**Hand-cranked cutaway model of a four-stroke petrol engine, with signal lamps**

**Who needs it and why**
- Physics teachers in secondary schools. Pupils must see how piston, valves and ignition keep time, which a drawing can't show.
- One side shows the sectioned engine, the other shows how the valves are driven. Lamps mark intake, ignition and exhaust.

**What it must do**
- Piston travel at least 25 mm and valve opening at least 3 mm, to be seen across a classroom.
- One lamp at a time. The ignition lamp comes on once in two turns, 5 to 20 degrees before the top of the compression stroke.
- Turns with less than 10 N at the handle, and stays where the teacher leaves it.
- Runs on one AA cell (14.5 x 50.5 mm at most) or on 1.5 to 2 V from a school supply with bare leads. A short circuit must do no harm.
- The teacher changes a lamp without tools.

**Limits**
- Fits a cupboard space 200 long, 140 deep and 340 mm high.
- At most 1 kg, so that it can be passed round.
- Dry classroom, handled by pupils.
- Nothing breaks under 100 N pressed down on the handle with the crank free to turn, or 30 N pushed against the cylinder head toward the sectioned side. The base is held in both cases.

**Business**
- 5,000 a year, for at least three years.
- Factory cost up to 30 euros, for a school price under 95 euros.

**How we make things**
- We assemble and test in our own hall, with a small machine shop. Our trade's usual suppliers do woodwork, sheet metal, castings, plastics of all kinds, turned and milled parts, springs, printing, electronics and surface finishing.

The designer's answer:

**How big the engine can be**

The cupboard space fixes the scale. A 49 mm bore gives an engine that stands 273 mm above its base and 302 mm above the bench. A 60 mm bore in the same proportions would stand 363 mm high and 220 mm long, over both limits. The crank throw is 16 mm, so the piston travels 32 mm.

The flywheel is 98 mm across. It reaches 49 mm in front of the crank, and the base reaches 76.5 mm behind it, 125.5 mm in all. A 130 mm wheel would need 141.5 mm. The crank lies 61.5 mm above the base, which leaves 12.5 mm under the wheel.

**Cutting it open without losing the piston**

A clear cylinder would show the piston through reflections and scratches, so I cut the engine at the plane of its crank. A plain half shell doesn't hold the piston: its mouth is 49 mm wide and the piston 48.5 mm. Two hollow "water jackets" therefore carry the bore on for 9.5 mm past the cut. The mouth narrows to 45.2 mm, and the rod's side thrust can't push the piston out.

The crankcase is a frame open at front and back. The crank sits in half bearings on the cut plane, under screwed caps, so it can be built up with rod and piston before it goes in.

**Driving the valves in plain sight**

An overhead camshaft would need a belt or chain some 190 mm long between centres. Pushrods need only one pair of gears and give the back of the model something to show. The gears have 17 and 34 teeth of module 1.5, 38.25 mm between centres. Module 1 would bring the shafts to 25.5 mm, where the crank webs, which sweep 24.5 mm, hit the 8 mm camshaft.

The cams lift 2.2 mm, and rockers with arms of 12.7 and 25 mm make this 4.3 mm at the valve. Play takes about 0.4 mm, which leaves 3.9 mm. A valve pressed down by a finger stops on a ledge after 5.4 mm. The piston's crown has reliefs 5.5 mm deep, so even then, and with the gears wrongly meshed, 1.1 mm remains. Dots on the teeth show the right mesh.

**Lamps in the right order**

Ignition must show once in two turns, so the lamp switch belongs on the camshaft. Three microswitches would need three more cams. One bronze wiper on a round contact board does the job: two fingers bridge a closed ring and one of three arcs. The ignition arc reaches 2 degrees from its middle, plus a round end of 1.1 mm at 14.1 mm radius, or 4.5 degrees. That is 6.5 degrees of camshaft, or 13 of crank.

White LEDs need about 3 V and so a converter. Screw bulbs of 1.5 V and 0.3 W light directly. They draw 0.2 A, so a resettable 0.5 A fuse fits. The switch selects cell or binding posts, never both, so a supply can't charge the cell.

**A crank that stays put**

A wave washer presses the crank against its left bearing with 15 N. Two faces at about 5.5 mm radius and a friction of 0.12 to 0.2 give 20 to 33 N mm of drag. I estimate the imbalance at 8 N mm and the valve springs at 11, 19 together.

**Hands on the handle and on the head**

- 100 N at the handle's tip acts 53 mm outside the middle of the right bearing. That is 5.3 N m, or 106 MPa in the 8 mm journal. Where the journal steps down to 6.5 mm, at the web, 3.7 N m is left, and the stress is highest: about 135 MPa, easy for cold-drawn steel, which yields at about 400.
- The handle's stud is 4.6 mm thick at its thread relief: 100 N x 22 mm / 9.6 mm³ = 230 MPa, which the same steel takes. In an ABS wheel, 6 mm of M6 thread would see about 70 MPa, above the yield of about 40. The flywheel is therefore zinc.
- 30 N on the head acts some 100 mm above the crankcase roof, 3 N m. The two ears that hold the cylinder have 74 mm³ of section modulus together. Alone they would reach 40 MPa, so a hook on the cylinder also grips under the roof.

**What 30 euros and 1 kg allow**

Machined metal would look right and miss both limits. Solid steel crank webs of this outline weigh about 120 g each and would take the model past 1 kg. At 5,000 a year, a mould costing 15,000 euros adds 1 euro a piece over three years. So base, crankcase, cylinder, jackets, head and piston are ABS mouldings, with walls mostly of 2.5 to 4 mm and draft along the pull. Webs, rod, caps and gears are chrome-plated ABS, cored where thick.

- Cams are acetal, and the gear cover is clear polycarbonate. The plate behind the gears is laser-cut from 1 mm stainless sheet and deburred, so it needs no tool of its own. Lamp holders and the dummy spark plug are soft TPE, so they push on and pull off by hand.
- Journals, crankpin, camshaft, pushrods, rocker posts and handle are turned from free-cutting steel. In a dry classroom 5 µm of nickel is enough.
- Adjusters and valve stems are cold headed. Our usual suppliers don't do this, so a screw maker has to be found. The valve heads are moulded onto their stems.
- The flywheel is die cast, then drilled, tapped and plated.
- The wiper is stamped from 0.25 mm phosphor bronze and bent. The contact board is etched laminate with a thin gold finish, greased at assembly.
- Valve springs are coiled from 0.5 mm stainless wire and press with about 2.6 N when the valve is open.

Bought parts are screws, nuts, washers, clips, split pins, the 5 x 40 mm piston pin, brass inserts for the gears' set screws, bulbs and sockets, binding posts, solder tags, switch, fuse, cell, cell holder, wire and sleeves.

**Building it up**

1. Fit posts, switch, cell holder and fuse to the base, then screw on the crankcase.
2. Pass the camshaft through walls and cams. Slide the cylinder in from the front, with its hook under the roof.
3. Press the crank together in a jig, with rod and piston. Lay it in its bearings and fit caps and jackets.
4. Hang the back plate on the camshaft's boss. Fit the gears by their dots, with the wave washer behind the pinion. Screw on their cover.
5. Add the head with its valves, then posts, pushrods and rockers. Set the adjusters.
6. Fit lamps and loom, contact board and wiper. Time the wiper at the firing dead centre, then tighten its nut.
7. Fit flywheel and handle.

**Check against the brief**

- Size: met, 180 x 126 x 302 mm with a rocker's tail raised, in a space of 200 x 140 x 340.
- Mass: about 890 g by estimate; to be weighed.
- Piston travel: met, 32 mm against 25. Valve opening: met, 3.9 mm against 3, with all play taken.
- Lamps: met by the drawn sizes, one at a time, with ignition from 13 degrees before top, between the 5 and 20 allowed. The scatter of timing by hand, perhaps 3 degrees, is to be tested.
- Handle force: 2 to 3 N by estimate; to be tested.
- Stays where left: 20 N mm against 19 at worst, hardly any margin. The wave washer must press harder; to be tested.
- Supply: met for the cell, whose holder takes 14.5 x 50.5 mm, and for 1.5 V on bare leads, which the posts' knobs clamp. At 2 V the bulbs light, but their life is short, so three spares go in the box. That doesn't settle it: their hours at 2 V have to be worked out, and the red post may need a resistor.
- Short circuit: fuse fitted; to be tested. It comes after the switch, so the cell's tags and its lead to the switch aren't covered. The cell needs a second fuse right at its plus tag, and both tags need covering; the present fuse stays for the school supply.
- Lamp change without tools: met. Holders and plug pull off, and the bulbs unscrew. If the head's sockets reached only 19 mm back from the cut, a port bulb's tip would lie 1 mm inside its holder's 16 mm mouth, where fingers get little grip. They reach 27 mm, and the holders are as much shorter. The 15 mm bulb stands 8 mm deep in the holder, so 7 mm of glass are clear of the mouth. The plug's bulb stands 5 mm clear.
- 100 N on the handle: steel parts within their strength. The journal's seat in the ABS web sees 31 MPa, not far below the yield of about 40, and the ABS bearing may give nearly 2 mm. The press fit's own stress and creep come on top and are still to be calculated; the seat may need a metal bush. To be tested.
- 30 N on the head: about 30 MPa at the ears by estimate, but a fifth more for a push at the top of the ports, 120 mm above the roof, which is close to yield. The head may lean some 17 mm. Thicker ears are needed before release. To be tested.
- Cost: not costed, so the school price under 95 euros isn't shown either. Plated mouldings, cold heading and identical left and right parts serve it. But 18 moulds and dies at 15,000 euros each would take 18 of the 30 euros. The five plated parts therefore share a mould, which leaves 14, one of them dearer than the rest. Quotes come before tools.

Other trade-offs: the low cam noses look tamer than a real engine's. Plated ABS runs as a bearing, and split pins serve as rocker pivots. The loom is soldered, without a connector. Bare gears could draw in a pupil's finger, so a clear cover encloses them, 2 mm clear of the teeth. It overhangs the crankcase by 16 mm behind and 18 mm in front of the cut, where a finger could still reach in from the back. A steel plate behind both gears therefore closes its whole mouth. If something jams the valve drive, 100 N on the handle puts 300 N on one ABS tooth, which breaks unless the flywheel's set screw slips first. The piston can still trap a finger under the head, so safe handling by pupils is missed. The flywheel needs a hub that slips above 10 N at the handle; slip and balance have to be worked out.

**Trapped fingers**

The slipping hub isn't yet in the model that follows. It holds up the release, as do the thicker ears, the cell's fuse, the stronger wave washer and the costing.

design.py (build123d, millimetres) builds the pieces and their assembly, and ends with product, the parts list, where each made piece names the folder of its shop programs. Its other words: bodies: what moves as one, the first standing still; joins: how the copies of a body hold; joints: a tree, each at 0 in the pose drawn; holds_by: the pair that keeps a setting, or hand, or load; stops: copies that meet at the end of a range; loops: pins that close a linkage; couples: gears, screws, belts and cables; followers: pushed along until they touch; springs: their two ends; cables: drawn only; order: each copy with the way it comes from, and how far; show: about six seconds of the product at work; set: formed after fitting; yearly: how many are made in a year; spec: the ratings, loads, sizes and flows of such a product. Part 1 of 2:

FILE: design.py
"""Hand-cranked cutaway model of a four-stroke petrol engine, with three signal lamps."""
from math import acos, atan2, copysign, cos, degrees, hypot, radians, sin, sqrt, tan

from build123d import *


# The cylinder's axis is the z axis. The engine is cut open at y = 0 and shows its inside toward +y.
DRAFT, SEAT_DRAFT = 1, 0.6
WALL, THICK_WALL = 2.5, 3
PILOT, CLEAR = 2.3, 3.2  # for tapping screws 2.9
SMALL_PILOT, SMALL_CLEAR = 1.7, 2.4  # for tapping screws 2.2
BOSS_D = 6.5
SHAFT_D, SHAFT_FLAT = 8, 3.3  # the flat is measured from the axis
RUNNING_D, SLIP_D = 8.2, 8.1
PRESS_D, PRESS_TIGHT, PRESS_LEAD = 6.5, 0.02, 0.3  # the webs' reamed seats
END_FLOAT = 0.2
SET_D, SET_L = 3, 8
STUD_D, STUD_CLEAR = 4, 4.2

# Base
BASE_L, BASE_W, BASE_H, BASE_R = 176, 116, 28.5, 11
BASE_X, BASE_Y = 3, -18.5  # its middle lies toward the flywheel
FOOT_H, FOOT_L, FOOT_PROUD, RIM_H, BASE_DRAFT, BASE_EDGE = 4, 16, 1, 3, 3, 5
RIB_T, RIB_H, HOLDER_BOSS_H, FUSE_BOSS_H = 1.6, 13, 6, 7
TERMINAL_X, TERMINAL_Y, LOOM_OUT_X, LOOM_OUT_D = (-26, 13), -64.5, 27, 4.5
CELL_X, CELL_Y, HOLDER_PITCH = -15, 10, 64
SWITCH_X, SWITCH_Y, SWITCH_CUTOUT = -68, 17, (12.9, 19.8)  # for a 21 x 15 snap-in rocker switch in a panel of 2 to 3
SWITCH_TAGS, SWITCH_TILT = (-7, 0, 7), 10
FUSE_X, FUSE_Y, FUSE_PITCH, FUSE_LEAD, TAG_REACH = -55, -20, 5.1, 8, 8.5
FUSE_SCREWS = [(FUSE_X + s * (FUSE_PITCH / 2 + TAG_REACH), FUSE_Y) for s in (-1, 1)]

# Crankcase; heights above the base
CASE_W, CASE_D, CASE_H, CASE_R = 99, 52, 111.5, 7
CASE_WALL = 4  # at the far face, which carries crank and cylinder; the draft leaves 3.1 at the near one
CASE_STEP = [(49.5, 13.5, 6), (42.5, 11, 3), (38, 1.5, 7)]  # x, height, radius
PAD_W, PAD_H = 14, 1.5
FLOOR_SCREWS = [(x, y) for x in (-26, 26) for y in (-8, -44)]
CASE_GATE = (FLOOR_SCREWS[0][0], -1)  # under a skid
EAR_X, EAR_W, EAR_H, EAR_T, EAR_HOLE_Z, EAR_ROOT = 33, 11, 16, 4.5, 8, 2
DOWEL_D, DOWEL_L = 6.2, 9.6  # on the ears' backs; they end short of the jackets, which so clamp the wings
CRANK_H = 61.5
BEARING_X, BEARING_END, BEARING_R, BEARING_T = 34, CASE_W / 2, 7, 4.5
CAP_H, CAP_SCREW_X, CAP_SCREW_Z, CAP_BOSS_L = 32, 41, 11.5, 7.5
PIP_X, PIP_Z, PIP_D, PIP_H = 37, 7, 2, 1.5  # they locate the caps
PIP_HOLE, PIP_SLOT = 2.06, 2.6  # each cap's lower pip sits in a hole, its upper one in a slot
LOOM_X, LOOM_D, WIRE_HOLE, WIRE_HOLE_D = 22, 5.5, (-43, 96), 4
ROOF_MARKS = [(-25.5, -37), (0, -45)]  # two shallow dimples
CRANK_Z, ROOF_Z = BASE_H + CRANK_H, BASE_H + CASE_H

# Cylinder and head
BORE, CYLINDER_H, WING_W, FLANGE_R, LUG_R, LUG_SEAT = 49, 98.5, 83, 31, 6.5, 9.4
POCKET_W, POCKET_D, POCKET_H = 74, 9, 8.5
HOOK_W, HOOK_LIP, HOOK_PLAY, HOOK_DROP = 20, 4.5, 0.2, 3.7
JACKET_L, JACKET_D, JACKET_X = 88, 9.5, 38.5
DOME_R, DOME_H = 23, 10
PORT_R, PORT_H, PORT_FROM, PORT_TO = 10.5, 11.5, 8.5, 73.5
SOCKET_X, SOCKET_D, SOCKET_BORE, SOCKET_END = 59, 16, 12, 27
ARROW = [(-4, -1.2), (0, -1.2), (0, -3), (4.5, 0), (0, 3), (0, 1.2), (-4, 1.2)]
GUIDE_D, GUIDE_H, SPIGOT_D, SPIGOT_H, GUIDE_BORE = 9.5, 24.5, 7, 6, 3.2
PLUG_Y, PLUG_SHANK, PLUG_AF, PLUG_HEX, PLUG_H, PLUG_TOP, PLUG_SEAT = -14, 10, 13, 16, 32, 10, 15.4
PLUG_GRIP, PLUG_TIGHT, COLLAR_D = 5, 0.3, 14  # the soft plug wedges in a tapered collar under the dome
CUP_D, CUP_END_D, CUP_L, CUP_WALL, CUP_GRIP = 19.6, 16, 16.5, 2, 8.5
CUP_Y = CUP_GRIP - SOCKET_END  # the holders' mouths; the bulbs' glass stands clear of them
BULB_D, BULB_L, BULB_THREAD, BULB_CAP = 4.8, 15, 5.3, 8  # screw cap E5/8
SHELL_D, SHELL_L, SHELL_FLOOR, SHELL_TAG, SHELL_PITCH, LEAD_HOLE = 7, 9, 2, 3, 2.4, 3.5  # its lamp socket
PLUG_SHELL_Z, CUP_SHELL_Z = 7, 10  # the shoulders for the lamp sockets
DECK_Z = ROOF_Z + CYLINDER_H

# Crank train
THROW, ROD_L, ROD_W, EYE_W, BIG_END_D, SMALL_END_D = 16, 113, 8.4, 10.6, 14, 10
WEB_X, WEB_T, WEB_R, WEB_NOSE, WEB_SPREAD = 5.5, 10.5, 24, 8.5, 88
PISTON_D, PISTON_H, PIN_DROP, PIN_D, PIN_L = 48.5, 40, 18, 5, 40
PIN_CLEAR, PIN_HOLE = 5.3, 4.98  # the ISO 2338 m6 dowel pin passes the skirt and is 0.01 to 0.03 tight in two cheeks, reamed H7
CHEEK_T, CHEEK_REACH = 3, 10.5  # the reach is measured from the pin's axis
CHEEK_RIB_Y, CHEEK_RIB_DROP = 4, 6  # from the pin's axis; the ribs take the force that presses the pin in
RING_GROOVES = (8, 11, 14, 35)  # below the crown
RELIEF_D, RELIEF_H = 13, 5.5  # the crown clears a wide-open valve at top dead centre
FLY_D, FLY_W, FLY_RIM, FLY_FACE, FLY_HUB_D, FLY_RECESS = 98, 10, 5, 76, 18, 4
FLY_SCREW_Z = 6.5  # from the hub's end, so that drill and tap pass clear of the rim
HANDLE_R, HANDLE_BOSS, HANDLE_SINK = 38.5, 12, 1
HANDLE_L, HANDLE_D, HANDLE_NECK, HANDLE_THREAD, HANDLE_STUD = 20, 9, 7.5, 6, 8
FLY_ARROW_R, FLY_ARROW_ANGLE, FLY_ARROW_H = 38, -55, 0.5  # the way to turn
SHIM_D, SHIM_T, WAVE_H = 14, 1, 0.8  # a wave washer drags the crank against its left bearing, between two shims

# Timing gears, camshaft and cams
MODULE, PINION_TEETH, GEAR_TEETH, PRESSURE_ANGLE, BACKLASH = 1.5, 17, 34, 20, 0.25
GEAR_W, GEAR_HUB_D, GEAR_HUB_L, GEAR_SCREW_Z = 4.5, 16, 13, 8.5
GEAR_LUG_R, GEAR_LUG_W, LUG_CORE_X, LUG_CORE_D, LUG_CORE_L = 9.6, 8.5, 6.5, 3, 4.5  # the lug holds the set screw's brass insert
INSERT_D, INSERT_L, INSERT_DEPTH = 4, 4, 5
PINION_MARKS, GEAR_MARKS, MARK_D = (-2,), (-15, -16), 1.4  # dotted teeth, which mesh at the firing dead centre
GEAR_X = BEARING_END + SHIM_T + WAVE_H
CENTRES, CAM_RISE = MODULE * (PINION_TEETH + GEAR_TEETH) / 2, 15  # the camshaft lies 15 degrees above the crank
CAM_Y, CAM_H = -CENTRES * cos(radians(CAM_RISE)), CRANK_H + CENTRES * sin(radians(CAM_RISE))
CAM_Z = BASE_H + CAM_H
CAM_X, CAM_HUB_D, CAM_HUB_L, CAM_W, CAM_SCREW_Z, CAM_SCREW_ANGLE = 22, 17, 8, 10, 5.5, 135
CAM_BASE, CAM_LIFT, CAM_NOSE, CAM_SPOT_R, CAM_SPOT_D = 8.5, 2.2, 4, 7.5, 6.2  # the nose is kept low, for a valve lift under 5
CAM_TAP, CAM_DRILL = 5.3, 6.1  # the screws' holes are blind, so that each cam fits one way round
CLIP_X, CRANK_CLIP_X, CLIP_GROOVE, CLIP_T = 45.9, BEARING_X - SHIM_T, 6, 0.7  # grooves for DIN 6799 6 clips
SHAFT_LEFT, CAM_STUD_L, STUD_FLAT = GEAR_X + GEAR_HUB_L + 1, 6, 1.4
PINION_FLAT, FLY_FLAT = SHAFT_LEFT - GEAR_X, FLY_FACE - GEAR_X - 4  # lengths; each gear stops at the end of its flat
COVER_T, COVER_GAP, PLATE_T = 2, 2, 1
COVER_H = SHAFT_LEFT - CASE_W / 2 - PLATE_T + COVER_GAP + COVER_T
COVER_SCREWS = [(37.5, 35), (35, -90)]  # radius and angle round the camshaft

# Valve train
VALVE_X, PUSHROD_X, VALVE_ARM = 27.5, 35, 25
PUSHROD_D, PUSHROD_L, PUSHROD_HOLE = 6, 174, 6.3  # each stands upright on its cam, guided by the roof and by its adjuster's cup
CROWN_R, CROWN_EDGE = 8, 0.3  # its foot
POST_D, POST_TAIL, TONGUE_T, TONGUE_L, PIVOT_H, PIVOT_HOLE, PIVOT_PIN = 7, 11, 3, 8.5, 41, 1.5, 1.4  # for an ISO 1234 split pin 1.6
TENON_T, TENON_L = 4.5, 2  # it keys the post in the head
ROCKER_W, ROCKER_SLOT, TAIL_LOW, TAIL_HIGH, NOSE_LOW = 8.5, 3.4, 3, 11, 9.5
ROCKER_TOP = [(-17.5, TAIL_HIGH), (-8, TAIL_HIGH), (-6, 13), (7, 17), (28, 13.2)]
ROCKER_UNDER = [(28, NOSE_LOW), (22, NOSE_LOW), (19, 10.2), (5.5, 7.5), (4, -3.5), (-4, -3.5), (-6.5, TAIL_LOW), (-17.5, TAIL_LOW)]
ADJUSTER_D, ADJUSTER_HEAD, ADJUSTER_L, SLOT_W, SLOT_DEPTH = 9, 7.2, 22.5, 0.8, 1.5
SEAT_D, SEAT_MOUTH, SEAT_SKIRT, SEAT_ANGLE = 7.2, 8.2, 4, 120  # the flared cup keeps its rod even when a finger bottoms the valve
STEM_D, STEM_FOOT, STEM_HOLE, STEM_PIN = 3, 1.2, 1, 0.9  # for an ISO 1234 split pin 1
FREE_PLAY = 0.05  # the play of pivot and camshaft adds 0.4 at the valve
VALVE_D, VALVE_H, VALVE_RIM, VALVE_NECK, THROAT_D = 11, 5, 0.5, 5, 8
SPRING_D, SPRING_WIRE, SPRING_L, SPRING_FREE, SPRING_COILS = 8.5, 0.5, 23, 35, 7
WASHER_D, WASHER_T = 9, 0.8
SPLAY = degrees(atan2(PUSHROD_X - VALVE_X, -CAM_Y))
TAIL_ARM = hypot(PUSHROD_X - VALVE_X, CAM_Y) - VALVE_ARM
POST_X, POST_Y = VALVE_X + VALVE_ARM * sin(radians(SPLAY)), -VALVE_ARM * cos(radians(SPLAY))
POST_Z = DECK_Z + THICK_WALL
PIVOT_Z = POST_Z + PIVOT_H
PUSHROD_Z = CAM_Z + CAM_BASE - (PUSHROD_X - CAM_X - CAM_HUB_L) * tan(radians(SEAT_DRAFT))
SEAT_DEPTH = SEAT_SKIRT + SEAT_D / 2 / tan(radians(SEAT_ANGLE / 2))
ADJUSTER_Z = PUSHROD_Z + PUSHROD_L + PUSHROD_D / 2 * (1 / sin(radians(SEAT_ANGLE / 2)) - 1) - SEAT_DEPTH
STEM_Z, SPRING_Z = DECK_Z + STEM_FOOT, DECK_Z + GUIDE_H
STEM_L = PIVOT_Z + NOSE_LOW - FREE_PLAY - STEM_Z
STEM_PIN_Z = SPRING_Z + SPRING_L + WASHER_T + STEM_PIN / 2
VALVE_TRAVEL = POCKET_H - WALL - VALVE_RIM - VALVE_D / 2 * tan(radians(DRAFT))  # down to the chamber's ledge

# Lamp switch
BOARD_D, BOARD_T, BOARD_HOLE, BOARD_SCREW_R, BOARD_PAD = 36, 1.6, 8.5, 7.5, 2.2
RING_R, ARC_R, TRACK_W, LEAD_R = 11.5, 14.1, 2.2, 16.5
FIRING = 45  # where the fingers touch at the firing dead centre
CONTACT_ARCS = {"ignition": (FIRING - 2, FIRING + 2), "exhaust": (FIRING + 97, FIRING + 173), "intake": (FIRING + 187, FIRING + 263)}
LEAD_ANGLES = {"ignition": FIRING, "exhaust": FIRING + 97, "intake": FIRING + 263, "ring": FIRING + 50}
LEAF_T, LEAF_GAP, LEAF_HOLE, FINGER_W, FINGER_ROOT = 0.25, 2.7, 4.1, 1.2, -8.5
LEAF_ARM = [(-12, ARC_R + FINGER_W / 2, 2.5), (-12, 3, 5), (-2, -4.5, 4), (4.5, -4.5, 4), (4.5, 4.5, 4), (-2, 4.5, 4), (FINGER_ROOT, 9, 1)]  # x, y, radius
LEAF_SLOPE, LEAF_TOE, LEAF_TOE_L, LEAF_BEND, LEAF_FREE = 20, 30, 1.6, 0.8, 9  # free, the fingers are bent so many degrees further
BOARD_X = CASE_W / 2 + BOARD_PAD
WIPER_X = BOARD_X + BOARD_T + LEAF_GAP  # the camshaft's shoulder sets the wiper's pressure, and a flat the lamps' order; their timing is set within the flat's play

BEFORE_TOP, HANDLE_ANGLE = 50, 238
CRANK_ANGLE, WIPER_ANGLE = 90 + BEFORE_TOP, FIRING - 90 - BEFORE_TOP / 2
EXHAUST_ANGLE = 315 - BEFORE_TOP / 2  # the intake lobe follows a quarter turn behind
GEAR_ANGLE = EXHAUST_ANGLE - CAM_SCREW_ANGLE
WIPER_KEY = GEAR_ANGLE - WIPER_ANGLE
PINION_ANGLE = 180 - CAM_RISE - 2 * (GEAR_ANGLE + 180 / GEAR_TEETH + CAM_RISE)
CRANKPIN_Y, CRANKPIN_Z = THROW * cos(radians(CRANK_ANGLE)), CRANK_Z + THROW * sin(radians(CRANK_ANGLE))
PIN_Z = CRANKPIN_Z + sqrt(ROD_L**2 - CRANKPIN_Y**2)

UP = (Align.CENTER, Align.CENTER, Align.MIN)
DOWN = (Align.CENTER, Align.CENTER, Align.MAX)
SIDES = (-1, 1)
INSERT_SEAT = Pos(GEAR_LUG_R - GEAR_SCREW_Z * tan(radians(DRAFT)), 0, GEAR_SCREW_Z) * Rot(Y=90)  # flush with the lug's drafted face


def slope(degree):
    return tan(radians(degree))


def polar(radius, angle):
    return radius * cos(radians(angle)), radius * sin(radians(angle))


def turned(*profile):
    """A solid of revolution about z from (radius, z) corners."""
    with BuildPart() as part:
        with BuildSketch(Plane.XZ):
            Polygon(*profile, align=None)
        revolve(axis=Axis.Z)
    return part.part


def rounded(corners):
    """An outline from (x, y, radius) corners."""
    with BuildSketch() as outline:
        Polygon(*[(x, y) for x, y, _ in corners], align=None)
        for x, y, r in corners:
            if r:
                fillet(outline.vertices().sort_by_distance((x, y, 0))[0], r)
    return outline.sketch


def bar(d, length, bevel=0.5):
    r = d / 2
    return turned((0, 0), (r - bevel, 0), (r, bevel), (r, length - bevel), (r - bevel, length), (0, length))


def base_room():
    with BuildPart() as room:
        with BuildSketch(Plane.XY.offset(FOOT_H + RIM_H)) as mouth:
            RectangleRounded(BASE_L - 4 * WALL, BASE_W - 4 * WALL, BASE_R - 2 * WALL)
        extrude(amount=BASE_H - WALL - FOOT_H - RIM_H, taper=BASE_DRAFT)
        fillet(room.edges().group_by(Axis.Z)[-1], BASE_EDGE - WALL)
        extrude(mouth.sketch, amount=-RIM_H, taper=-BASE_DRAFT)
    return room.part


def make_base():
    ceiling = BASE_H - WALL
    at = lambda x, y: (x - BASE_X, y - BASE_Y)
    case_screws = [at(x, y) for x, y in FLOOR_SCREWS]
    small_bosses = [([at(CELL_X + s * HOLDER_PITCH / 2, CELL_Y) for s in SIDES], HOLDER_BOSS_H), ([at(x, y) for x, y in FUSE_SCREWS], FUSE_BOSS_H)]
    with BuildPart() as base:
        with BuildSketch(Plane.XY.offset(FOOT_H + RIM_H)):
            RectangleRounded(BASE_L - 2 * WALL, BASE_W - 2 * WALL, BASE_R - WALL)
        extrude(amount=BASE_H - FOOT_H - RIM_H, taper=BASE_DRAFT)
        fillet(base.edges().group_by(Axis.Z)[-1], BASE_EDGE)
        with BuildSketch(Plane.XY.offset(FOOT_H)):
            RectangleRounded(BASE_L - 2 * FOOT_PROUD, BASE_W - 2 * FOOT_PROUD, BASE_R - FOOT_PROUD)
        extrude(amount=RIM_H, taper=DRAFT)
        with BuildSketch(Plane.XY.offset(FOOT_H)) as feet:  # the corner feet stand proud of the rim
            RectangleRounded(BASE_L, BASE_W, BASE_R)
            RectangleRounded(BASE_L - 2 * THICK_WALL, BASE_W - 2 * THICK_WALL, BASE_R - THICK_WALL, mode=Mode.SUBTRACT)
            Rectangle(BASE_L - 2 * FOOT_L, BASE_W, mode=Mode.SUBTRACT)
            Rectangle(BASE_L, BASE_W - 2 * FOOT_L, mode=Mode.SUBTRACT)
        extrude(amount=-FOOT_H, taper=BASE_DRAFT)
        extrude(feet.sketch, amount=RIM_H, taper=DRAFT)
        add(base_room(), mode=Mode.SUBTRACT)
        with BuildSketch(Plane.XY.offset(ceiling)):  # ribs
            with Locations(*[(0, y) for _, y in case_screws[:2]]):
                Rectangle(BASE_L - 4 * WALL + 0.4, RIB_T)
        extrude(amount=-RIB_H, taper=SEAT_DRAFT)
        for screws, height in ((case_screws, RIB_H), *small_bosses):
            with BuildSketch(Plane.XY.offset(ceiling)):  # screw bosses
                with Locations(*screws):
                    Circle(BOSS_D / 2)
            extrude(amount=-height, taper=DRAFT)
        for screws, height in small_bosses:
            with Locations(*[(x, y, ceiling) for x, y in screws]):
                Cylinder(SMALL_PILOT / 2, height, align=DOWN, mode=Mode.SUBTRACT)
        with BuildSketch(Plane.XY.offset(BASE_H)):
            with Locations(*case_screws):
                Circle(PILOT / 2 - 0.05)
        extrude(amount=-WALL - RIB_H, taper=-SEAT_DRAFT, mode=Mode.SUBTRACT)
        with Locations(*[at(x, TERMINAL_Y) for x in TERMINAL_X]):
            Hole(STUD_CLEAR / 2)
        with Locations(at(LOOM_OUT_X, TERMINAL_Y)):
            Hole(LOOM_OUT_D / 2)
        with Locations((*at(*CASE_GATE), BASE_H)):  # room for the crankcase's gate scar
            Hole(3.5, 0.4)
        with Locations((*at(SWITCH_X, SWITCH_Y), BASE_H)):
            Box(*SWITCH_CUTOUT, WALL, align=DOWN, mode=Mode.SUBTRACT)
    return base.part


def case_outline():
    half = [(CASE_W / 2, CASE_H, CASE_R), *CASE_STEP]
    return rounded(half[::-1] + [(-x, z, r) for x, z, r in half])


def case_room():
    with BuildPart() as room:
        with BuildSketch(Plane.XZ):
            add(case_outline())
            offset(amount=-CASE_WALL)
        extrude(amount=CASE_D, taper=-DRAFT)
    return room.part


def cover_screws():
    return [(CAM_Y + y, CAM_H + z) for y, z in (polar(*screw) for screw in COVER_SCREWS)]


def pips(rows=SIDES):
    return [(s * PIP_X, CRANK_H + t * PIP_Z) for s in SIDES for t in rows]

def make_crankcase():
    """Four slides form the outside, so only the inside has draft."""
    pad_l = CASE_W / 2 - 1 - BEARING_X
    cap_screws = [(s * CAP_SCREW_X, CRANK_H + t * CAP_SCREW_Z) for s in SIDES for t in SIDES]
    ear_screws = [(s * EAR_X, CASE_H + EAR_HOLE_Z) for s in SIDES]
    with BuildPart() as case:
        with BuildSketch(Plane.XZ):
            add(case_outline())
        extrude(amount=CASE_D)
        with BuildSketch(Plane.XY):  # two skids under the floor
            with Locations(*[(x, -CASE_D / 2) for x, _ in FLOOR_SCREWS[::2]]):
                Rectangle(PAD_W, CASE_D)
                Rectangle(PAD_W - 4, CASE_D - 4, mode=Mode.SUBTRACT)
            with Locations(*FLOOR_SCREWS):
                Circle(BOSS_D / 2)
        extrude(amount=PAD_H + 1)
        add(case_room(), mode=Mode.SUBTRACT)
        with BuildSketch(Plane.XZ):  # main bearing pads
            with Locations(*[(s * (BEARING_X + pad_l / 2), CRANK_H) for s in SIDES]):
                RectangleRounded(pad_l, CAP_H - 1, 1.5)
        extrude(amount=BEARING_T, taper=DRAFT)
        with BuildSketch(Plane.XZ):  # bosses for the caps' screws
            with Locations(*cap_screws):
                Circle(BOSS_D / 2)
        extrude(amount=CAP_BOSS_L, taper=DRAFT)
        with BuildPart():
            with BuildSketch(Plane.XZ):
                with Locations(*[(s * (BEARING_X + 0.5 + pad_l / 2), CRANK_H) for s in SIDES]):
                    Rectangle(pad_l, 3 * BEARING_R)
            extrude(amount=2 * BEARING_R, taper=DRAFT)
            with Locations((0, 0, CRANK_H)):
                Cylinder(BEARING_R, CASE_W, rotation=(0, 90, 0), mode=Mode.INTERSECT)
        with BuildPart():  # two ears carry the cylinder
            with BuildSketch(Plane.XZ.offset(THICK_WALL)) as ear:
                with Locations(*[(s * EAR_X, CASE_H + EAR_H / 2) for s in SIDES]):
                    Trapezoid(EAR_W, EAR_H, 90 - DRAFT)
                fillet(ear.vertices().group_by(Axis.Y)[-1], 3.5)
            extrude(amount=EAR_T)
            split(bisect_by=Plane((0, -THICK_WALL - EAR_T, CASE_H), z_dir=(0, 1, -slope(DRAFT))))
        roots = case.edges().filter_by(Axis.X).filter_by_position(Axis.Z, CASE_H - 0.1, CASE_H + 0.1)
        fillet(roots.filter_by(lambda e: abs(e.center().Y + THICK_WALL + EAR_T) < 0.1), EAR_ROOT)
        with BuildSketch(Plane.XZ.offset(THICK_WALL)):  # dowels pass through the cylinder's wings and take its screws
            with Locations(*ear_screws):
                Circle(DOWEL_D / 2)
        extrude(amount=-DOWEL_L, taper=DRAFT)
        with BuildSketch(Plane.YZ.offset(-CASE_W / 2)):  # thrust boss for the cam gear
            with Locations((CAM_Y, CAM_H)):
                Circle(BEARING_R)
        extrude(amount=CASE_W / 2 - GEAR_X + END_FLOAT, taper=DRAFT)
        with BuildSketch(Plane.YZ.offset(CASE_W / 2)):  # seat for the contact board
            with Locations((CAM_Y, CAM_H)):
                SlotCenterToCenter(2 * BOARD_SCREW_R, 11, rotation=90)
        extrude(amount=BOARD_PAD)
        with BuildSketch(Plane.YZ):
            with Locations((0, CRANK_H), (CAM_Y, CAM_H)):
                Circle(RUNNING_D / 2)
        extrude(amount=CASE_W, both=True, mode=Mode.SUBTRACT)
        with BuildSketch(Plane.YZ):
            with Locations(WIRE_HOLE):
                Circle(WIRE_HOLE_D / 2)
            with Locations(*[(CAM_Y, CAM_H + s * BOARD_SCREW_R) for s in SIDES]):
                Circle(SMALL_PILOT / 2)
        extrude(amount=CASE_W, mode=Mode.SUBTRACT)
        with BuildSketch(Plane.YZ.offset(-CASE_W / 2)):  # for the gear cover's screws
            with Locations(*cover_screws()):
                Circle(PILOT / 2)
        extrude(amount=2 * CASE_WALL, mode=Mode.SUBTRACT)
        with BuildSketch(Plane.XY.offset(CASE_H)):  # roof openings
            Circle(BORE / 2)
            with Locations(*[(s * PUSHROD_X, CAM_Y) for s in SIDES]):
                Circle(PUSHROD_HOLE / 2)
            with Locations((LOOM_X, CAM_Y)):
                Circle(LOOM_D / 2)
        extrude(amount=-2 * CASE_WALL, mode=Mode.SUBTRACT)
        with Locations(*[(x, y, CASE_H) for x, y in ROOF_MARKS]):
            Hole(1.5, 0.4)
        with Locations(*FLOOR_SCREWS):
            Hole(CLEAR / 2, 3 * THICK_WALL)
        with BuildSketch(Plane.XZ):
            with Locations(*cap_screws):
                Circle(PILOT / 2)
        extrude(amount=CAP_BOSS_L, mode=Mode.SUBTRACT)
        with BuildSketch(Plane.XZ):
            with Locations(*pips([-1])):
                Circle(PIP_HOLE / 2)
            with Locations(*pips([1])):
                SlotOverall(PIP_SLOT, PIP_HOLE, rotation=90)
        extrude(amount=PIP_H + 0.5, mode=Mode.SUBTRACT)
        with BuildSketch(Plane.XZ.offset(THICK_WALL + EAR_T)):
            with Locations(*ear_screws):
                Circle(PILOT / 2 - 0.13)
        extrude(amount=-2 * JACKET_D, taper=-SEAT_DRAFT, mode=Mode.SUBTRACT)
    return case.part


def make_bearing_cap():
    """Lies on the xy plane with its bore along x and its screws at x = 0. Both ends are flush with the crankcase's half."""
    length = BEARING_END - BEARING_X
    middle = BEARING_X + length / 2 - CAP_SCREW_X
    with BuildPart() as cap:
        with BuildSketch():
            with Locations((middle, 0)):
                Rectangle(length, 3 * BEARING_R)
        extrude(amount=2 * BEARING_R, taper=DRAFT)
        Cylinder(BEARING_R, 3 * length, rotation=(0, 90, 0), mode=Mode.INTERSECT)
        with BuildSketch():
            with Locations((middle, 0)):
                RectangleRounded(length, CAP_H, 1.5)
        extrude(amount=THICK_WALL, taper=DRAFT)
        with Locations(*[(PIP_X - CAP_SCREW_X, s * PIP_Z) for s in SIDES]):
            Cylinder(PIP_D / 2, PIP_H, align=DOWN)
        chamfer(cap.edges().group_by(Axis.Z)[0], 0.3)
        Cylinder(RUNNING_D / 2, 3 * length, rotation=(0, 90, 0), mode=Mode.SUBTRACT)
        with Locations(*[(0, s * CAP_SCREW_Z) for s in SIDES]):
            Hole(CLEAR / 2)
    return cap.part


def flange(way):
    """The flange of the head (way 1) or of the cylinder (-1), on the joint face z = 0."""
    with BuildPart() as plate:
        with BuildSketch() as plan:
            Circle(FLANGE_R)
            with Locations(*[(s * POST_X, POST_Y) for s in SIDES]):
                Circle(LUG_R)
            for s in SIDES:
                corners = [(POST_X - LUG_R, POST_Y), (POST_X + LUG_R, POST_Y), (POST_X + LUG_R + 0.5, 0), (POST_X - LUG_R - 0.5, 0)]
                Polygon(*[(s * x, y) for x, y in corners][::s], align=None)
            split(bisect_by=Plane.XZ)
        extrude(amount=way * 2 * THICK_WALL)
        split(bisect_by=Plane((0, POST_Y - LUG_R, way * THICK_WALL), z_dir=(0, slope(SEAT_DRAFT), -way)))
        with Locations(*[(s * POST_X, POST_Y, way * (THICK_WALL + 0.5)) for s in SIDES]):
            Cylinder(LUG_SEAT / 2, 1, mode=Mode.SUBTRACT)  # flat seat for the post or its washer
            Hole(STUD_CLEAR / 2)
    return plate.part


def jacket_screws():
    return [(s * EAR_X, z) for z in (EAR_HOLE_Z, JACKET_L - EAR_HOLE_Z) for s in SIDES]


def cylinder_hook():
    """It reaches under the crankcase's roof, and relieves the ears when the head is pushed."""
    r, under = BORE / 2 - HOOK_PLAY, -HOOK_DROP
    with BuildPart() as hook:
        add(turned(
            (r - THICK_WALL, under - THICK_WALL), (r + HOOK_LIP, under - THICK_WALL), (r + HOOK_LIP, under - 0.5), (r + HOOK_LIP - 1, under), (r, under),
            (r, 0), (r + 1, 0), (r + 1, 3 * THICK_WALL), (r - THICK_WALL, THICK_WALL)))
        Box(HOOK_W, BORE, BORE, align=(Align.CENTER, Align.MAX, Align.CENTER), mode=Mode.INTERSECT)
    return hook.part


def make_cylinder():
    """Slides form both end faces."""
    with BuildPart() as cylinder:
        with BuildSketch() as section:
            Circle(BORE / 2 + WALL)
            split(bisect_by=Plane.XZ)
            with Locations((0, -THICK_WALL / 2)):  # wings
                Trapezoid(WING_W, THICK_WALL, 90 - DRAFT, rotation=180)
            fillet(section.vertices().filter_by_position(Axis.Y, -THICK_WALL - 0.1, -1).filter_by_position(Axis.X, -EAR_X, EAR_X), 0.6)
        extrude(amount=CYLINDER_H)
        with BuildSketch(Plane.XZ):  # the chamber widens under the valves
            with Locations((0, CYLINDER_H)):
                RectangleRounded(POCKET_W, 2 * POCKET_H, 3)
        extrude(amount=POCKET_D, taper=DRAFT)
        split(bisect_by=Plane.XY.offset(CYLINDER_H), keep=Keep.BOTTOM)
        add(Pos(Z=CYLINDER_H) * flange(-1))
        with BuildSketch(Plane.XZ):
            with Locations((0, CYLINDER_H)):
                RectangleRounded(POCKET_W - 2 * WALL, 2 * (POCKET_H - WALL), 1)
        extrude(amount=POCKET_D - WALL, taper=DRAFT, mode=Mode.SUBTRACT)
        Cylinder(BORE / 2, CYLINDER_H, align=UP, mode=Mode.SUBTRACT)
        add(cylinder_hook())
        with BuildSketch(Plane.XZ):  # bosses for the jackets' upper screws
            with Locations(*jacket_screws()[2:]):
                Circle(BOSS_D / 2 - 0.25)
        extrude(amount=WALL - JACKET_D, taper=DRAFT)
        with BuildSketch(Plane.XZ.offset(THICK_WALL)):
            with Locations(*jacket_screws()[:2]):
                Circle(DOWEL_D / 2 + 0.15)
        extrude(amount=-2 * JACKET_D, taper=-SEAT_DRAFT, mode=Mode.SUBTRACT)
        with BuildSketch(Plane.XZ.offset(THICK_WALL - 1.2)):
            with Locations(*jacket_screws()[2:]):
                Circle(PILOT / 2 - 0.05)
        extrude(amount=-JACKET_D, taper=-SEAT_DRAFT, mode=Mode.SUBTRACT)
    return cylinder.part


def jacket_room():
    inner = BORE / 2 + 1.5
    with BuildPart() as room:
        with BuildSketch(Plane.XZ):
            with Locations(((inner + JACKET_X - 2) / 2, 0)):
                RectangleRounded(JACKET_X - 2 - inner, JACKET_L - 4, 1)
        extrude(amount=WALL - JACKET_D, taper=DRAFT)
        fillet(room.faces().sort_by(Axis.Y)[-1].edges(), 0.4)
    return room.part


def make_jacket():
    """The cut water jacket. It carries the bore on past the half circle, and so retains the piston."""
    with BuildPart() as jacket:
        with BuildSketch(Plane.XZ):
            with Locations((JACKET_X, 0)):
                Rectangle(JACKET_X / 2, JACKET_L, align=(Align.MAX, Align.CENTER))
        extrude(amount=-JACKET_D, taper=DRAFT)
        Cylinder(BORE / 2, JACKET_L, mode=Mode.SUBTRACT)
        add(jacket_room(), mode=Mode.SUBTRACT)
        with BuildSketch(Plane.XZ):
            with Locations(*[(EAR_X, s * (JACKET_L / 2 - EAR_HOLE_Z)) for s in SIDES]):
                Circle(CLEAR / 2)
        extrude(amount=-JACKET_D, mode=Mode.SUBTRACT)
    return jacket.part


def port(inset):
    """Both half pipes (inset 0), or their passages, which are shut toward the plug."""
    lean, start, end = PORT_R * slope(DRAFT), PORT_FROM + inset, PORT_TO + inset
    with BuildPart() as pipes:
        with BuildSketch():
            for s in SIDES:
                corners = [(start, 0), (start + lean, -PORT_R - 1), (end - lean, -PORT_R - 1), (end, 0)]
                Polygon(*[(s * x, y) for x, y in corners][::s], align=None)
        extrude(amount=3 * PORT_R)
        with Locations((0, 0, PORT_H)):
            Cylinder(PORT_R - inset, 3 * PORT_TO, rotation=(0, 90, 0), mode=Mode.INTERSECT)
    return pipes.part


def dome(inset):
    with BuildPart() as part:
        with BuildSketch():
            Circle(DOME_R - inset)
        extrude(amount=2 * DOME_H, taper=3 * DRAFT)
        split(bisect_by=Plane((0, -DOME_R, DOME_H - inset), z_dir=(0, slope(SEAT_DRAFT), -1)))
        fillet(part.faces().sort_by(Axis.Z)[-1].edges(), 3 - inset)
        split(bisect_by=Plane.XZ)
    return part.part


def make_head():
    valves = [(s * VALVE_X, 0) for s in SIDES]
    sockets = [(s * SOCKET_X, PORT_H) for s in SIDES]
    seat_h = (VALVE_D - THROAT_D) / 2
    guide = turned((0, PORT_H + PORT_R - WALL), (GUIDE_D / 2, PORT_H + PORT_R - WALL + 0.5), (GUIDE_D / 2, GUIDE_H), (SPIGOT_D / 2, GUIDE_H), (SPIGOT_D / 2 - 0.2, GUIDE_H + SPIGOT_H), (0, GUIDE_H + SPIGOT_H))
    seat = turned((0, 0), (VALVE_D / 2, 0), (THROAT_D / 2, seat_h), (THROAT_D / 2, PORT_H), (0, PORT_H))
    with BuildPart() as head:
        add(flange(1))
        add(dome(0))
        add(dome(WALL), mode=Mode.SUBTRACT)
        with BuildSketch(Plane.XY.offset(DOME_H - 1.5)):  # the plug's collar
            with Locations((0, PLUG_Y)):
                Circle(COLLAR_D / 2)
        extrude(amount=1.5 - PLUG_GRIP, taper=DRAFT)
        for s in SIDES:  # slots for the posts' tenons
            with BuildSketch(Plane.XY.offset(THICK_WALL)):
                with Locations(Pos(s * POST_X, POST_Y) * Rot(Z=s * SPLAY)):
                    Circle(POST_D / 2 + 0.1)
                    Rectangle(TENON_T + 0.1, 2 * POST_D, mode=Mode.INTERSECT)
            extrude(amount=-TENON_L, mode=Mode.SUBTRACT)
        with BuildSketch(Plane.XZ):  # lamp sockets
            with Locations(*sockets):
                Circle(SOCKET_D / 2 + SOCKET_END * slope(DRAFT))
        extrude(amount=SOCKET_END, taper=DRAFT)
        with BuildSketch(Plane.XZ.offset(SOCKET_END)):
            with Locations(*sockets):
                Circle(SOCKET_BORE / 2)
        extrude(amount=-SOCKET_END, taper=DRAFT, mode=Mode.SUBTRACT)
        add(port(0))
        with Locations(*valves):
            add(guide)
        add(port(WALL), mode=Mode.SUBTRACT)
        with BuildSketch(Plane.XZ):  # the lamps shine through arrows that point the way the gas flows
            with Locations(*sockets):
                Polygon(*ARROW, align=None, rotation=180)
        extrude(amount=SOCKET_END, taper=DRAFT, mode=Mode.SUBTRACT)
        with Locations(*valves):
            add(seat, mode=Mode.SUBTRACT)
            Hole(GUIDE_BORE / 2)
        with Locations((0, PLUG_Y, DOME_H)):
            Cylinder(PLUG_SEAT / 2, 1, align=UP, mode=Mode.SUBTRACT)
            Cone(PLUG_SHANK / 2 - PLUG_GRIP * slope(SEAT_DRAFT), PLUG_SHANK / 2, PLUG_GRIP, align=DOWN, mode=Mode.SUBTRACT)
    return head.part


def make_plug():
    """The translucent dummy spark plug; its hexagon stands on z = 0. It pulls out of the head with the ignition lamp."""
    r, bore = (PLUG_SHANK + PLUG_TIGHT) / 2, SHELL_D / 2 - 0.2
    tip = r - (PLUG_GRIP - 0.5) * slope(SEAT_DRAFT)
    with BuildPart() as plug:
        with BuildSketch():
            RegularPolygon(PLUG_AF / 2, 6, major_radius=False, rotation=30)
        extrude(amount=PLUG_HEX, taper=DRAFT)
        add(turned((0, -PLUG_GRIP), (tip - 0.3, -PLUG_GRIP), (tip, 0.5 - PLUG_GRIP), (r, 0), (r, PLUG_HEX), (PLUG_TOP / 2 + 0.8, PLUG_HEX), (PLUG_TOP / 2, PLUG_H), (0, PLUG_H)))
        add(turned(
            (0, -PLUG_GRIP), (bore + 0.12, -PLUG_GRIP), (bore, PLUG_SHELL_Z), (bore - 0.8, PLUG_SHELL_Z), (bore - 1.1, PLUG_H - 2),
            (LEAD_HOLE / 2, PLUG_H - 2), (LEAD_HOLE / 2, PLUG_H), (0, PLUG_H)), mode=Mode.SUBTRACT)
    return plug.part


def make_lamp_holder():
    """Its mouth lies on z = 0. It grips the head's socket, and a sleeve inside grips the lamp's."""
    grip, floor, bore, sleeve = CUP_GRIP, CUP_L - CUP_WALL, SHELL_D / 2 - 0.2, CUP_SHELL_Z - 6
    seat = SOCKET_D / 2 - 0.2
    with BuildPart() as cup:
        add(turned(
            (seat + grip * slope(DRAFT), 0), (CUP_D / 2, 0), (CUP_END_D / 2, CUP_L), (4.2, CUP_L), (4, CUP_L - 0.6), (LEAD_HOLE / 2, CUP_L - 0.6), (LEAD_HOLE / 2, floor),
            (bore - 0.8, CUP_SHELL_Z), (bore, CUP_SHELL_Z), (bore, sleeve), (bore + 1.1, sleeve), (bore + 1.2, floor), (CUP_END_D / 2 - 1.6, floor),
            (seat - 1.2, grip), (seat, grip)))
        fillet(cup.edges().group_by(Axis.Z)[-1].sort_by(SortBy.RADIUS)[-1], 1)
    return cup.part


def make_piston(drilled=True):
    """The pin lies along x through the origin. Two slides form the skirt, which has no draft."""
    r, skirt, valves = PISTON_D / 2, PIN_DROP - PISTON_H, [(s * VALVE_X, 0) for s in SIDES]
    cheek_x = EYE_W / 2 + END_FLOAT + CHEEK_T / 2
    grooves = [p for g in reversed(RING_GROOVES) for p in ((r, PIN_DROP - g - 1), (r - 0.6, PIN_DROP - g - 0.6), (r - 0.6, PIN_DROP - g + 0.6), (r, PIN_DROP - g + 1))]
    with BuildPart() as piston:
        add(turned((r - 2.2, skirt), (r - 0.5, skirt), (r, skirt + 0.5), *grooves, (r, PIN_DROP - 0.5), (r - 0.5, PIN_DROP), (0, PIN_DROP), (0, PIN_DROP - WALL), (r - 2.9, PIN_DROP - WALL)))
        Cylinder(PIN_CLEAR / 2, 2 * PISTON_D, rotation=(0, 90, 0), mode=Mode.SUBTRACT)
        with BuildSketch(Plane.XY.offset(PIN_DROP - WALL)):  # cheeks beside the small end
            with Locations(*[(s * cheek_x, 0) for s in SIDES]):
                RectangleRounded(CHEEK_T, 2 * CHEEK_REACH, 1)
        extrude(amount=WALL - PIN_DROP - CHEEK_REACH, taper=SEAT_DRAFT)
        with BuildSketch(Plane.XY.offset(PIN_DROP - WALL)):  # a rib on each side of the pin ties each cheek to the skirt
            with Locations(*[(0, s * CHEEK_RIB_Y) for s in SIDES]):
                Rectangle(PISTON_D - 2 * RIB_T, RIB_T)
            Rectangle(2 * cheek_x, PISTON_D, mode=Mode.SUBTRACT)
        extrude(amount=WALL - PIN_DROP - CHEEK_RIB_DROP, taper=SEAT_DRAFT)
        with BuildPart():  # the wall steps in round each valve relief
            with BuildSketch(Plane.XY.offset(PIN_DROP - WALL)):
                with Locations(*valves):
                    Circle(RELIEF_D / 2 + 2)
            extrude(amount=WALL - RELIEF_H - 2, taper=DRAFT)
            Cylinder(r - 2, PISTON_H, mode=Mode.INTERSECT)
        with BuildSketch(Plane.XY.offset(PIN_DROP)):
            with Locations(*valves):
                Circle(RELIEF_D / 2)
        extrude(amount=-RELIEF_H, mode=Mode.SUBTRACT)
        if drilled:
            Cylinder(PIN_HOLE / 2, 2 * PISTON_D, rotation=(0, 90, 0), mode=Mode.SUBTRACT)
    return piston.part


def make_connecting_rod():
    """The big end is at the origin, the small end on +x."""
    with BuildPart() as rod:
        with BuildSketch():
            Polygon((0, -5), (ROD_L, -3.8), (ROD_L, 3.8), (0, 5), align=None)
        extrude(amount=ROD_W / 2, taper=DRAFT)
        with BuildSketch():
            Circle(BIG_END_D / 2)
            with Locations((ROD_L, 0)):
                Circle(SMALL_END_D / 2)
        extrude(amount=EYE_W / 2, taper=DRAFT)
        with BuildSketch(Plane.XY.offset(ROD_W / 2)) as flute:
            Polygon((BIG_END_D / 2 + 0.5, -2.9), (ROD_L - SMALL_END_D / 2 - 0.5, -1.8), (ROD_L - SMALL_END_D / 2 - 0.5, 1.8), (BIG_END_D / 2 + 0.5, 2.9), align=None)
            fillet(flute.vertices(), 1)
        extrude(amount=(WALL - ROD_W) / 2, taper=DRAFT, mode=Mode.SUBTRACT)
        with BuildSketch():
            Circle(RUNNING_D / 2)
            with Locations((ROD_L, 0)):
                Circle(PIN_D / 2 + 0.1)
        extrude(amount=EYE_W / 2, taper=-SEAT_DRAFT, mode=Mode.SUBTRACT)
        mirror(about=Plane.XY)
    return rod.part


def make_crank_web(drilled=True):
    """The journal is on the z axis and the crankpin on +x; z = 0 faces the rod."""
    corner = polar(WEB_R, 180 - WEB_SPREAD)
    flank = degrees(atan2(corner[1], corner[0] - THROW) - acos(WEB_NOSE / hypot(corner[0] - THROW, corner[1])))
    nose = Vector(THROW, 0) + polar(WEB_NOSE, flank)
    with BuildPart() as web:
        with BuildSketch() as outline:
            with BuildLine():
                ThreePointArc(corner, (-WEB_R, 0), (corner[0], -corner[1]))
                Line((corner[0], -corner[1]), (nose.X, -nose.Y))
                ThreePointArc((nose.X, -nose.Y), (THROW + WEB_NOSE, 0), nose)
                Line(nose, corner)
            make_face()
            fillet(outline.vertices().group_by(Axis.X)[0], 4)
        extrude(amount=WEB_T, taper=DRAFT)
        with BuildSketch(Plane.XY.offset(WEB_T)) as pocket:  # cored from the outer side
            add(outline.sketch)
            offset(amount=-WALL)
            with Locations((THROW, 0)):
                Rectangle(WEB_NOSE * 3, WEB_R * 2, align=(Align.MIN, Align.CENTER), mode=Mode.SUBTRACT)
            with Locations((0, 0), (THROW, 0)):
                Circle(PRESS_D / 2 + THICK_WALL, mode=Mode.SUBTRACT)
            offset(amount=-1)
            offset(amount=1)
        extrude(amount=THICK_WALL - WEB_T, taper=DRAFT, mode=Mode.SUBTRACT)
        if drilled:
            with Locations(Pos(Z=WEB_T), Pos(X=THROW) * Rot(X=180)):
                CounterSinkHole(PRESS_D / 2, PRESS_D / 2 + PRESS_LEAD, counter_sink_angle=90)
    return web.part


def pressed_end():
    """(radius, z) from the tip to the shoulder that stops it in a web."""
    r = (PRESS_D + PRESS_TIGHT) / 2  # finely knurled, to 6.7 at most
    return [(r - 0.4, 0), (r, 0.8), (r, WEB_T), (SHAFT_D / 2, WEB_T)]


def make_journal(reach, flat):
    """It runs from the web's inner face to x = reach, and ends in a flat of that length on its +x side."""
    r, length = SHAFT_D / 2, reach - WEB_X
    with BuildPart() as journal:
        add(turned((0, 0), *pressed_end(), (r, length - 0.5), (r - 0.5, length), (0, length)))
        with Locations((SHAFT_FLAT, 0, length - flat)):
            Box(SHAFT_D, SHAFT_D, flat, align=(Align.MIN, Align.CENTER, Align.MIN), mode=Mode.SUBTRACT)
    return journal.part

def make_pinion_journal():
    with BuildPart() as journal:
        add(make_journal(SHAFT_LEFT, PINION_FLAT))
        with Locations((0, 0, CRANK_CLIP_X - WEB_X - CLIP_T - 0.05)):
            add(tube(2 * SHAFT_D, CLIP_GROOVE, CLIP_T + 0.05), mode=Mode.SUBTRACT)
    return journal.part


def make_flywheel_journal():
    return make_journal(FLY_FACE, FLY_FLAT)


def make_crankpin():
    """The rod passes over its ends; its shoulders space the webs."""
    length = 2 * (WEB_X + WEB_T)
    return turned((0, 0), *pressed_end(), *[(r, length - z) for r, z in reversed(pressed_end())], (0, length))


def make_flywheel(drilled=True):
    """z = 0 is its outer face, the handle is on +x, and the hub points to -z."""
    r, hub, back, hub_l = FLY_D / 2, FLY_HUB_D / 2, FLY_RECESS + WALL, FLY_FACE - GEAR_X
    lean = FLY_RECESS * slope(4 * DRAFT)
    with BuildPart() as wheel:
        add(turned(
            (0, 0), (hub, 0), (hub + lean, -FLY_RECESS), (r - FLY_RIM - lean, -FLY_RECESS), (r - FLY_RIM, 0), (r - 0.1, 0), (r, -FLY_W / 2), (r - 0.1, -FLY_W),
            (r - FLY_RIM, -FLY_W), (r - FLY_RIM - lean, -back), (hub - 0.5, -back), (hub - 1, -hub_l), (0, -hub_l)))
        fillet(wheel.edges().filter_by(GeomType.CIRCLE).filter_by(lambda e: e.radius < r - 0.05), 0.8)
        with BuildSketch(Plane.XY.offset(-FLY_W / 2)):  # boss for the handle
            with Locations((HANDLE_R, 0)):
                Circle(HANDLE_BOSS / 2)
        extrude(amount=FLY_W / 2 - HANDLE_SINK, both=True, taper=3 * DRAFT)
        with BuildSketch(Plane.XY.offset(-FLY_RECESS)):  # the arrow points clockwise
            with PolarLocations(FLY_ARROW_R, 1, FLY_ARROW_ANGLE):
                Polygon(*[(1.4 * x, 1.4 * y) for x, y in ARROW], align=None, rotation=-90)
        extrude(amount=FLY_ARROW_H, taper=10)
        if drilled:
            Hole(SLIP_D / 2)
            with Locations((HANDLE_R, 0)):
                Hole(HANDLE_THREAD / 2)
            with Locations((0, 0, FLY_SCREW_Z - hub_l)):  # set screw
                Cylinder(SET_D / 2, FLY_HUB_D, rotation=(0, -90, 0), align=UP, mode=Mode.SUBTRACT)
    return wheel.part


def handle_profile():
    r, t = HANDLE_D / 2, HANDLE_THREAD / 2
    return [(t - 0.7, -HANDLE_STUD), (t, 0.7 - HANDLE_STUD), (t, -2), (t - 0.7, -2), (t - 0.7, 0), (HANDLE_NECK / 2, 0), (r, HANDLE_L / 2), (r, HANDLE_L - 1), (r - 1, HANDLE_L)]


def make_handle():
    return turned((0, -HANDLE_STUD), *handle_profile(), (0, HANDLE_L))


def gear_outline(teeth):
    """Involute teeth, the first on +x."""
    pitch_r = MODULE * teeth / 2
    base_r, root_r, tip_r = pitch_r * cos(radians(PRESSURE_ANGLE)), pitch_r - 1.25 * MODULE, pitch_r + MODULE
    involute = lambda r: degrees(tan(acos(base_r / r)) - acos(base_r / r))
    half = lambda r: degrees((MODULE * radians(90) - BACKLASH / 2) / 2 / pitch_r) + involute(pitch_r) - involute(r)
    foot_r = max(base_r, root_r + 0.4 * MODULE)
    flank = [(r, half(r)) for r in (foot_r, (foot_r + tip_r) / 2, tip_r)]
    with BuildSketch() as outline:
        with BuildLine():
            for k in range(teeth):
                a, step = 360 * k / teeth, 360 / teeth
                ThreePointArc(*[polar(r, a - h) for r, h in flank])
                Line(polar(tip_r, a - half(tip_r)), polar(tip_r, a + half(tip_r)))
                ThreePointArc(*[polar(r, a + h) for r, h in reversed(flank)])
                ThreePointArc(polar(foot_r, a + half(foot_r)), polar(root_r, a + step / 2), polar(foot_r, a + step - half(foot_r)))
        make_face()
    return outline.sketch


def make_gear(teeth, marks):
    """z = 0 faces the crankcase. The bore's flat and the set screw are on +x."""
    recess_r = MODULE * (teeth / 2 - 1.25) - THICK_WALL
    with BuildPart() as gear:
        with BuildSketch(Plane.XY.offset(GEAR_W / 2)):
            add(gear_outline(teeth))
        extrude(amount=GEAR_W / 2, both=True)
        with Locations(*[(*polar(MODULE * (teeth / 2 - 0.8), 360 * k / teeth), GEAR_W) for k in marks]):
            Hole(MARK_D / 2, 0.5)
        if recess_r > GEAR_HUB_D:
            with BuildSketch(Plane.XY.offset(GEAR_W)):
                Circle(recess_r)
            extrude(amount=WALL - GEAR_W, taper=10, mode=Mode.SUBTRACT)
        with BuildSketch():
            Circle(GEAR_HUB_D / 2)
        extrude(amount=GEAR_HUB_L, taper=DRAFT)
        with BuildSketch():
            RectangleRounded(GEAR_LUG_R, GEAR_LUG_W, 1, align=(Align.MIN, Align.CENTER))
        extrude(amount=GEAR_HUB_L, taper=DRAFT)
        with BuildSketch():
            with Locations((LUG_CORE_X, 0)):
                Circle(LUG_CORE_D / 2)
        extrude(amount=LUG_CORE_L, taper=DRAFT, mode=Mode.SUBTRACT)
        with BuildSketch(Plane.XY.offset(GEAR_HUB_L / 2)):
            Circle(SLIP_D / 2)
            split(bisect_by=Plane.YZ.offset(SHAFT_FLAT + 0.05), keep=Keep.BOTTOM)
        extrude(amount=GEAR_HUB_L, both=True, taper=-SEAT_DRAFT, mode=Mode.SUBTRACT)
        with Locations(INSERT_SEAT):
            CounterBoreHole(CLEAR / 2, INSERT_D / 2, INSERT_DEPTH, GEAR_LUG_R - 1)
    return gear.part


def make_pinion():
    return make_gear(PINION_TEETH, PINION_MARKS)


def make_cam_gear():
    return make_gear(GEAR_TEETH, GEAR_MARKS)


def gear_hull(gap):
    """An outline round both gears, with the camshaft at the origin and the crank on +x."""
    big, small = [MODULE * (teeth / 2 + 1) + gap for teeth in (GEAR_TEETH, PINION_TEETH)]
    flank = degrees(acos((big - small) / CENTRES))
    nose = [Vector(CENTRES, 0) + polar(small, a) for a in (-flank, 0, flank)]
    heel = [polar(big, a) for a in (flank, 180, -flank)]
    with BuildSketch() as outline:
        with BuildLine():
            ThreePointArc(*nose)
            Line(nose[2], heel[0])
            ThreePointArc(*heel)
            Line(heel[2], nose[0])
        make_face()
    return outline.sketch


def make_gear_cover():
    """It keeps fingers out of the gears. Its mouth lies on z = 0, against the cover plate."""
    screws = [(r, -CAM_RISE - a) for r, a in COVER_SCREWS]
    with BuildPart() as cover:
        with BuildSketch():
            add(gear_hull(COVER_GAP + COVER_T))
        extrude(amount=COVER_H, taper=DRAFT)
        fillet(cover.edges().group_by(Axis.Z)[-1], 1)
        with BuildSketch():  # ears
            with Locations(*[Rot(Z=a) * Pos(X=r - BOSS_D) for r, a in screws]):
                SlotCenterToCenter(2 * BOSS_D, 9)
        extrude(amount=WALL, taper=DRAFT)
        with BuildSketch():
            add(gear_hull(COVER_GAP))
        extrude(amount=COVER_H - COVER_T, taper=DRAFT, mode=Mode.SUBTRACT)
        with Locations(*[polar(r, a) for r, a in screws]):
            Hole(CLEAR / 2)
    return cover.part


def make_cover_plate():
    """It closes the gear cover's mouth, also where that overhangs the crankcase. The camshaft's boss and the crank's shim pass through it."""
    screws = [(r, -CAM_RISE - a) for r, a in COVER_SCREWS]
    with BuildPart() as plate:
        with BuildSketch():
            add(gear_hull(COVER_GAP + COVER_T))
            with Locations(*[Rot(Z=a) * Pos(X=r - BOSS_D) for r, a in screws]):
                SlotCenterToCenter(2 * BOSS_D, 9)
            with Locations((0, 0), (CENTRES, 0)):
                Circle(BEARING_R + 0.5, mode=Mode.SUBTRACT)
            with Locations(*[polar(r, a) for r, a in screws]):
                Circle(CLEAR / 2, mode=Mode.SUBTRACT)
        extrude(amount=PLATE_T)
    return plate.part


def make_camshaft():
    """Along z, with z = 0 under the cylinder's axis. The flats for gear and wiper are on +x, and the cams' tapped holes lie on opposite sides."""
    r, stud, end, groove = SHAFT_D / 2, STUD_D / 2, WIPER_X + CAM_STUD_L, -CLIP_X
    with BuildPart() as shaft:
        add(turned(
            (0, -SHAFT_LEFT), (r - 0.5, -SHAFT_LEFT), (r, 0.5 - SHAFT_LEFT), (r, groove), (CLIP_GROOVE / 2, groove), (CLIP_GROOVE / 2, groove + CLIP_T + 0.05), (r, groove + CLIP_T + 0.05),
            (r, WIPER_X - 0.3), (r - 0.3, WIPER_X), (stud, WIPER_X), (stud, end - 0.5), (stud - 0.5, end), (0, end)))
        with Locations((SHAFT_FLAT, 0, -SHAFT_LEFT), (STUD_FLAT, 0, WIPER_X)):
            Box(SHAFT_D, SHAFT_D, PINION_FLAT, align=(Align.MIN, Align.CENTER, Align.MIN), mode=Mode.SUBTRACT)
        with Locations(*[Pos(-s * r, 0, s * (CAM_X + CAM_SCREW_Z)) * Rot(Y=-s * 90) for s in SIDES]):
            CounterBoreHole(SET_D / 2 - 0.25, SET_D / 2, CAM_TAP, CAM_DRILL)
    return shaft.part


def make_cam(drilled=True):
    """A tangent cam; the hub stands on z = 0, with its screw on +x. Set back to back, two cams have their noses a quarter turn apart."""
    reach = CAM_BASE + CAM_LIFT - CAM_NOSE
    flank = degrees(acos((CAM_BASE - CAM_NOSE) / reach))
    nose = [Vector(reach, 0) + polar(CAM_NOSE, a) for a in (-flank, 0, flank)]
    heel = [polar(CAM_BASE, a) for a in (flank, 180, -flank)]
    lobe = Plane.XY.rotated((0, 0, -CAM_SCREW_ANGLE)).offset(CAM_HUB_L)
    with BuildPart() as cam:
        with BuildSketch(lobe):
            with BuildLine():
                ThreePointArc(*nose)
                Line(nose[2], heel[0])
                ThreePointArc(*heel)
                Line(heel[2], nose[0])
            make_face()
        extrude(amount=CAM_W, taper=SEAT_DRAFT)
        with BuildSketch(lobe):
            Circle(CAM_HUB_D / 2)
        extrude(amount=-CAM_HUB_L, taper=DRAFT)
        fillet(cam.faces().sort_by(Axis.Z)[0].edges() + cam.faces().sort_by(Axis.Z)[-1].edges(), 0.8)
        with BuildSketch(lobe.offset(CAM_W)):  # cored nose
            SlotArc(Edge.make_circle(6.5, start_angle=-25, end_angle=25), 1.8)
        extrude(amount=1.5 - CAM_W, taper=SEAT_DRAFT, mode=Mode.SUBTRACT)
        with Locations((CAM_SPOT_R, 0, CAM_SCREW_Z)):  # seat for the screw's head
            Cylinder(CAM_SPOT_D / 2, CAM_HUB_D, rotation=(0, 90, 0), align=UP, mode=Mode.SUBTRACT)
        if drilled:
            Hole(SLIP_D / 2)
            with Locations((0, 0, CAM_SCREW_Z)):
                Cylinder(CLEAR / 2, CAM_HUB_D, rotation=(0, 90, 0), align=UP, mode=Mode.SUBTRACT)
    return cam.part


CROWN_RIM = PUSHROD_D / 2 - CROWN_EDGE
CROWN_H = CROWN_R - sqrt(CROWN_R**2 - CROWN_RIM**2)
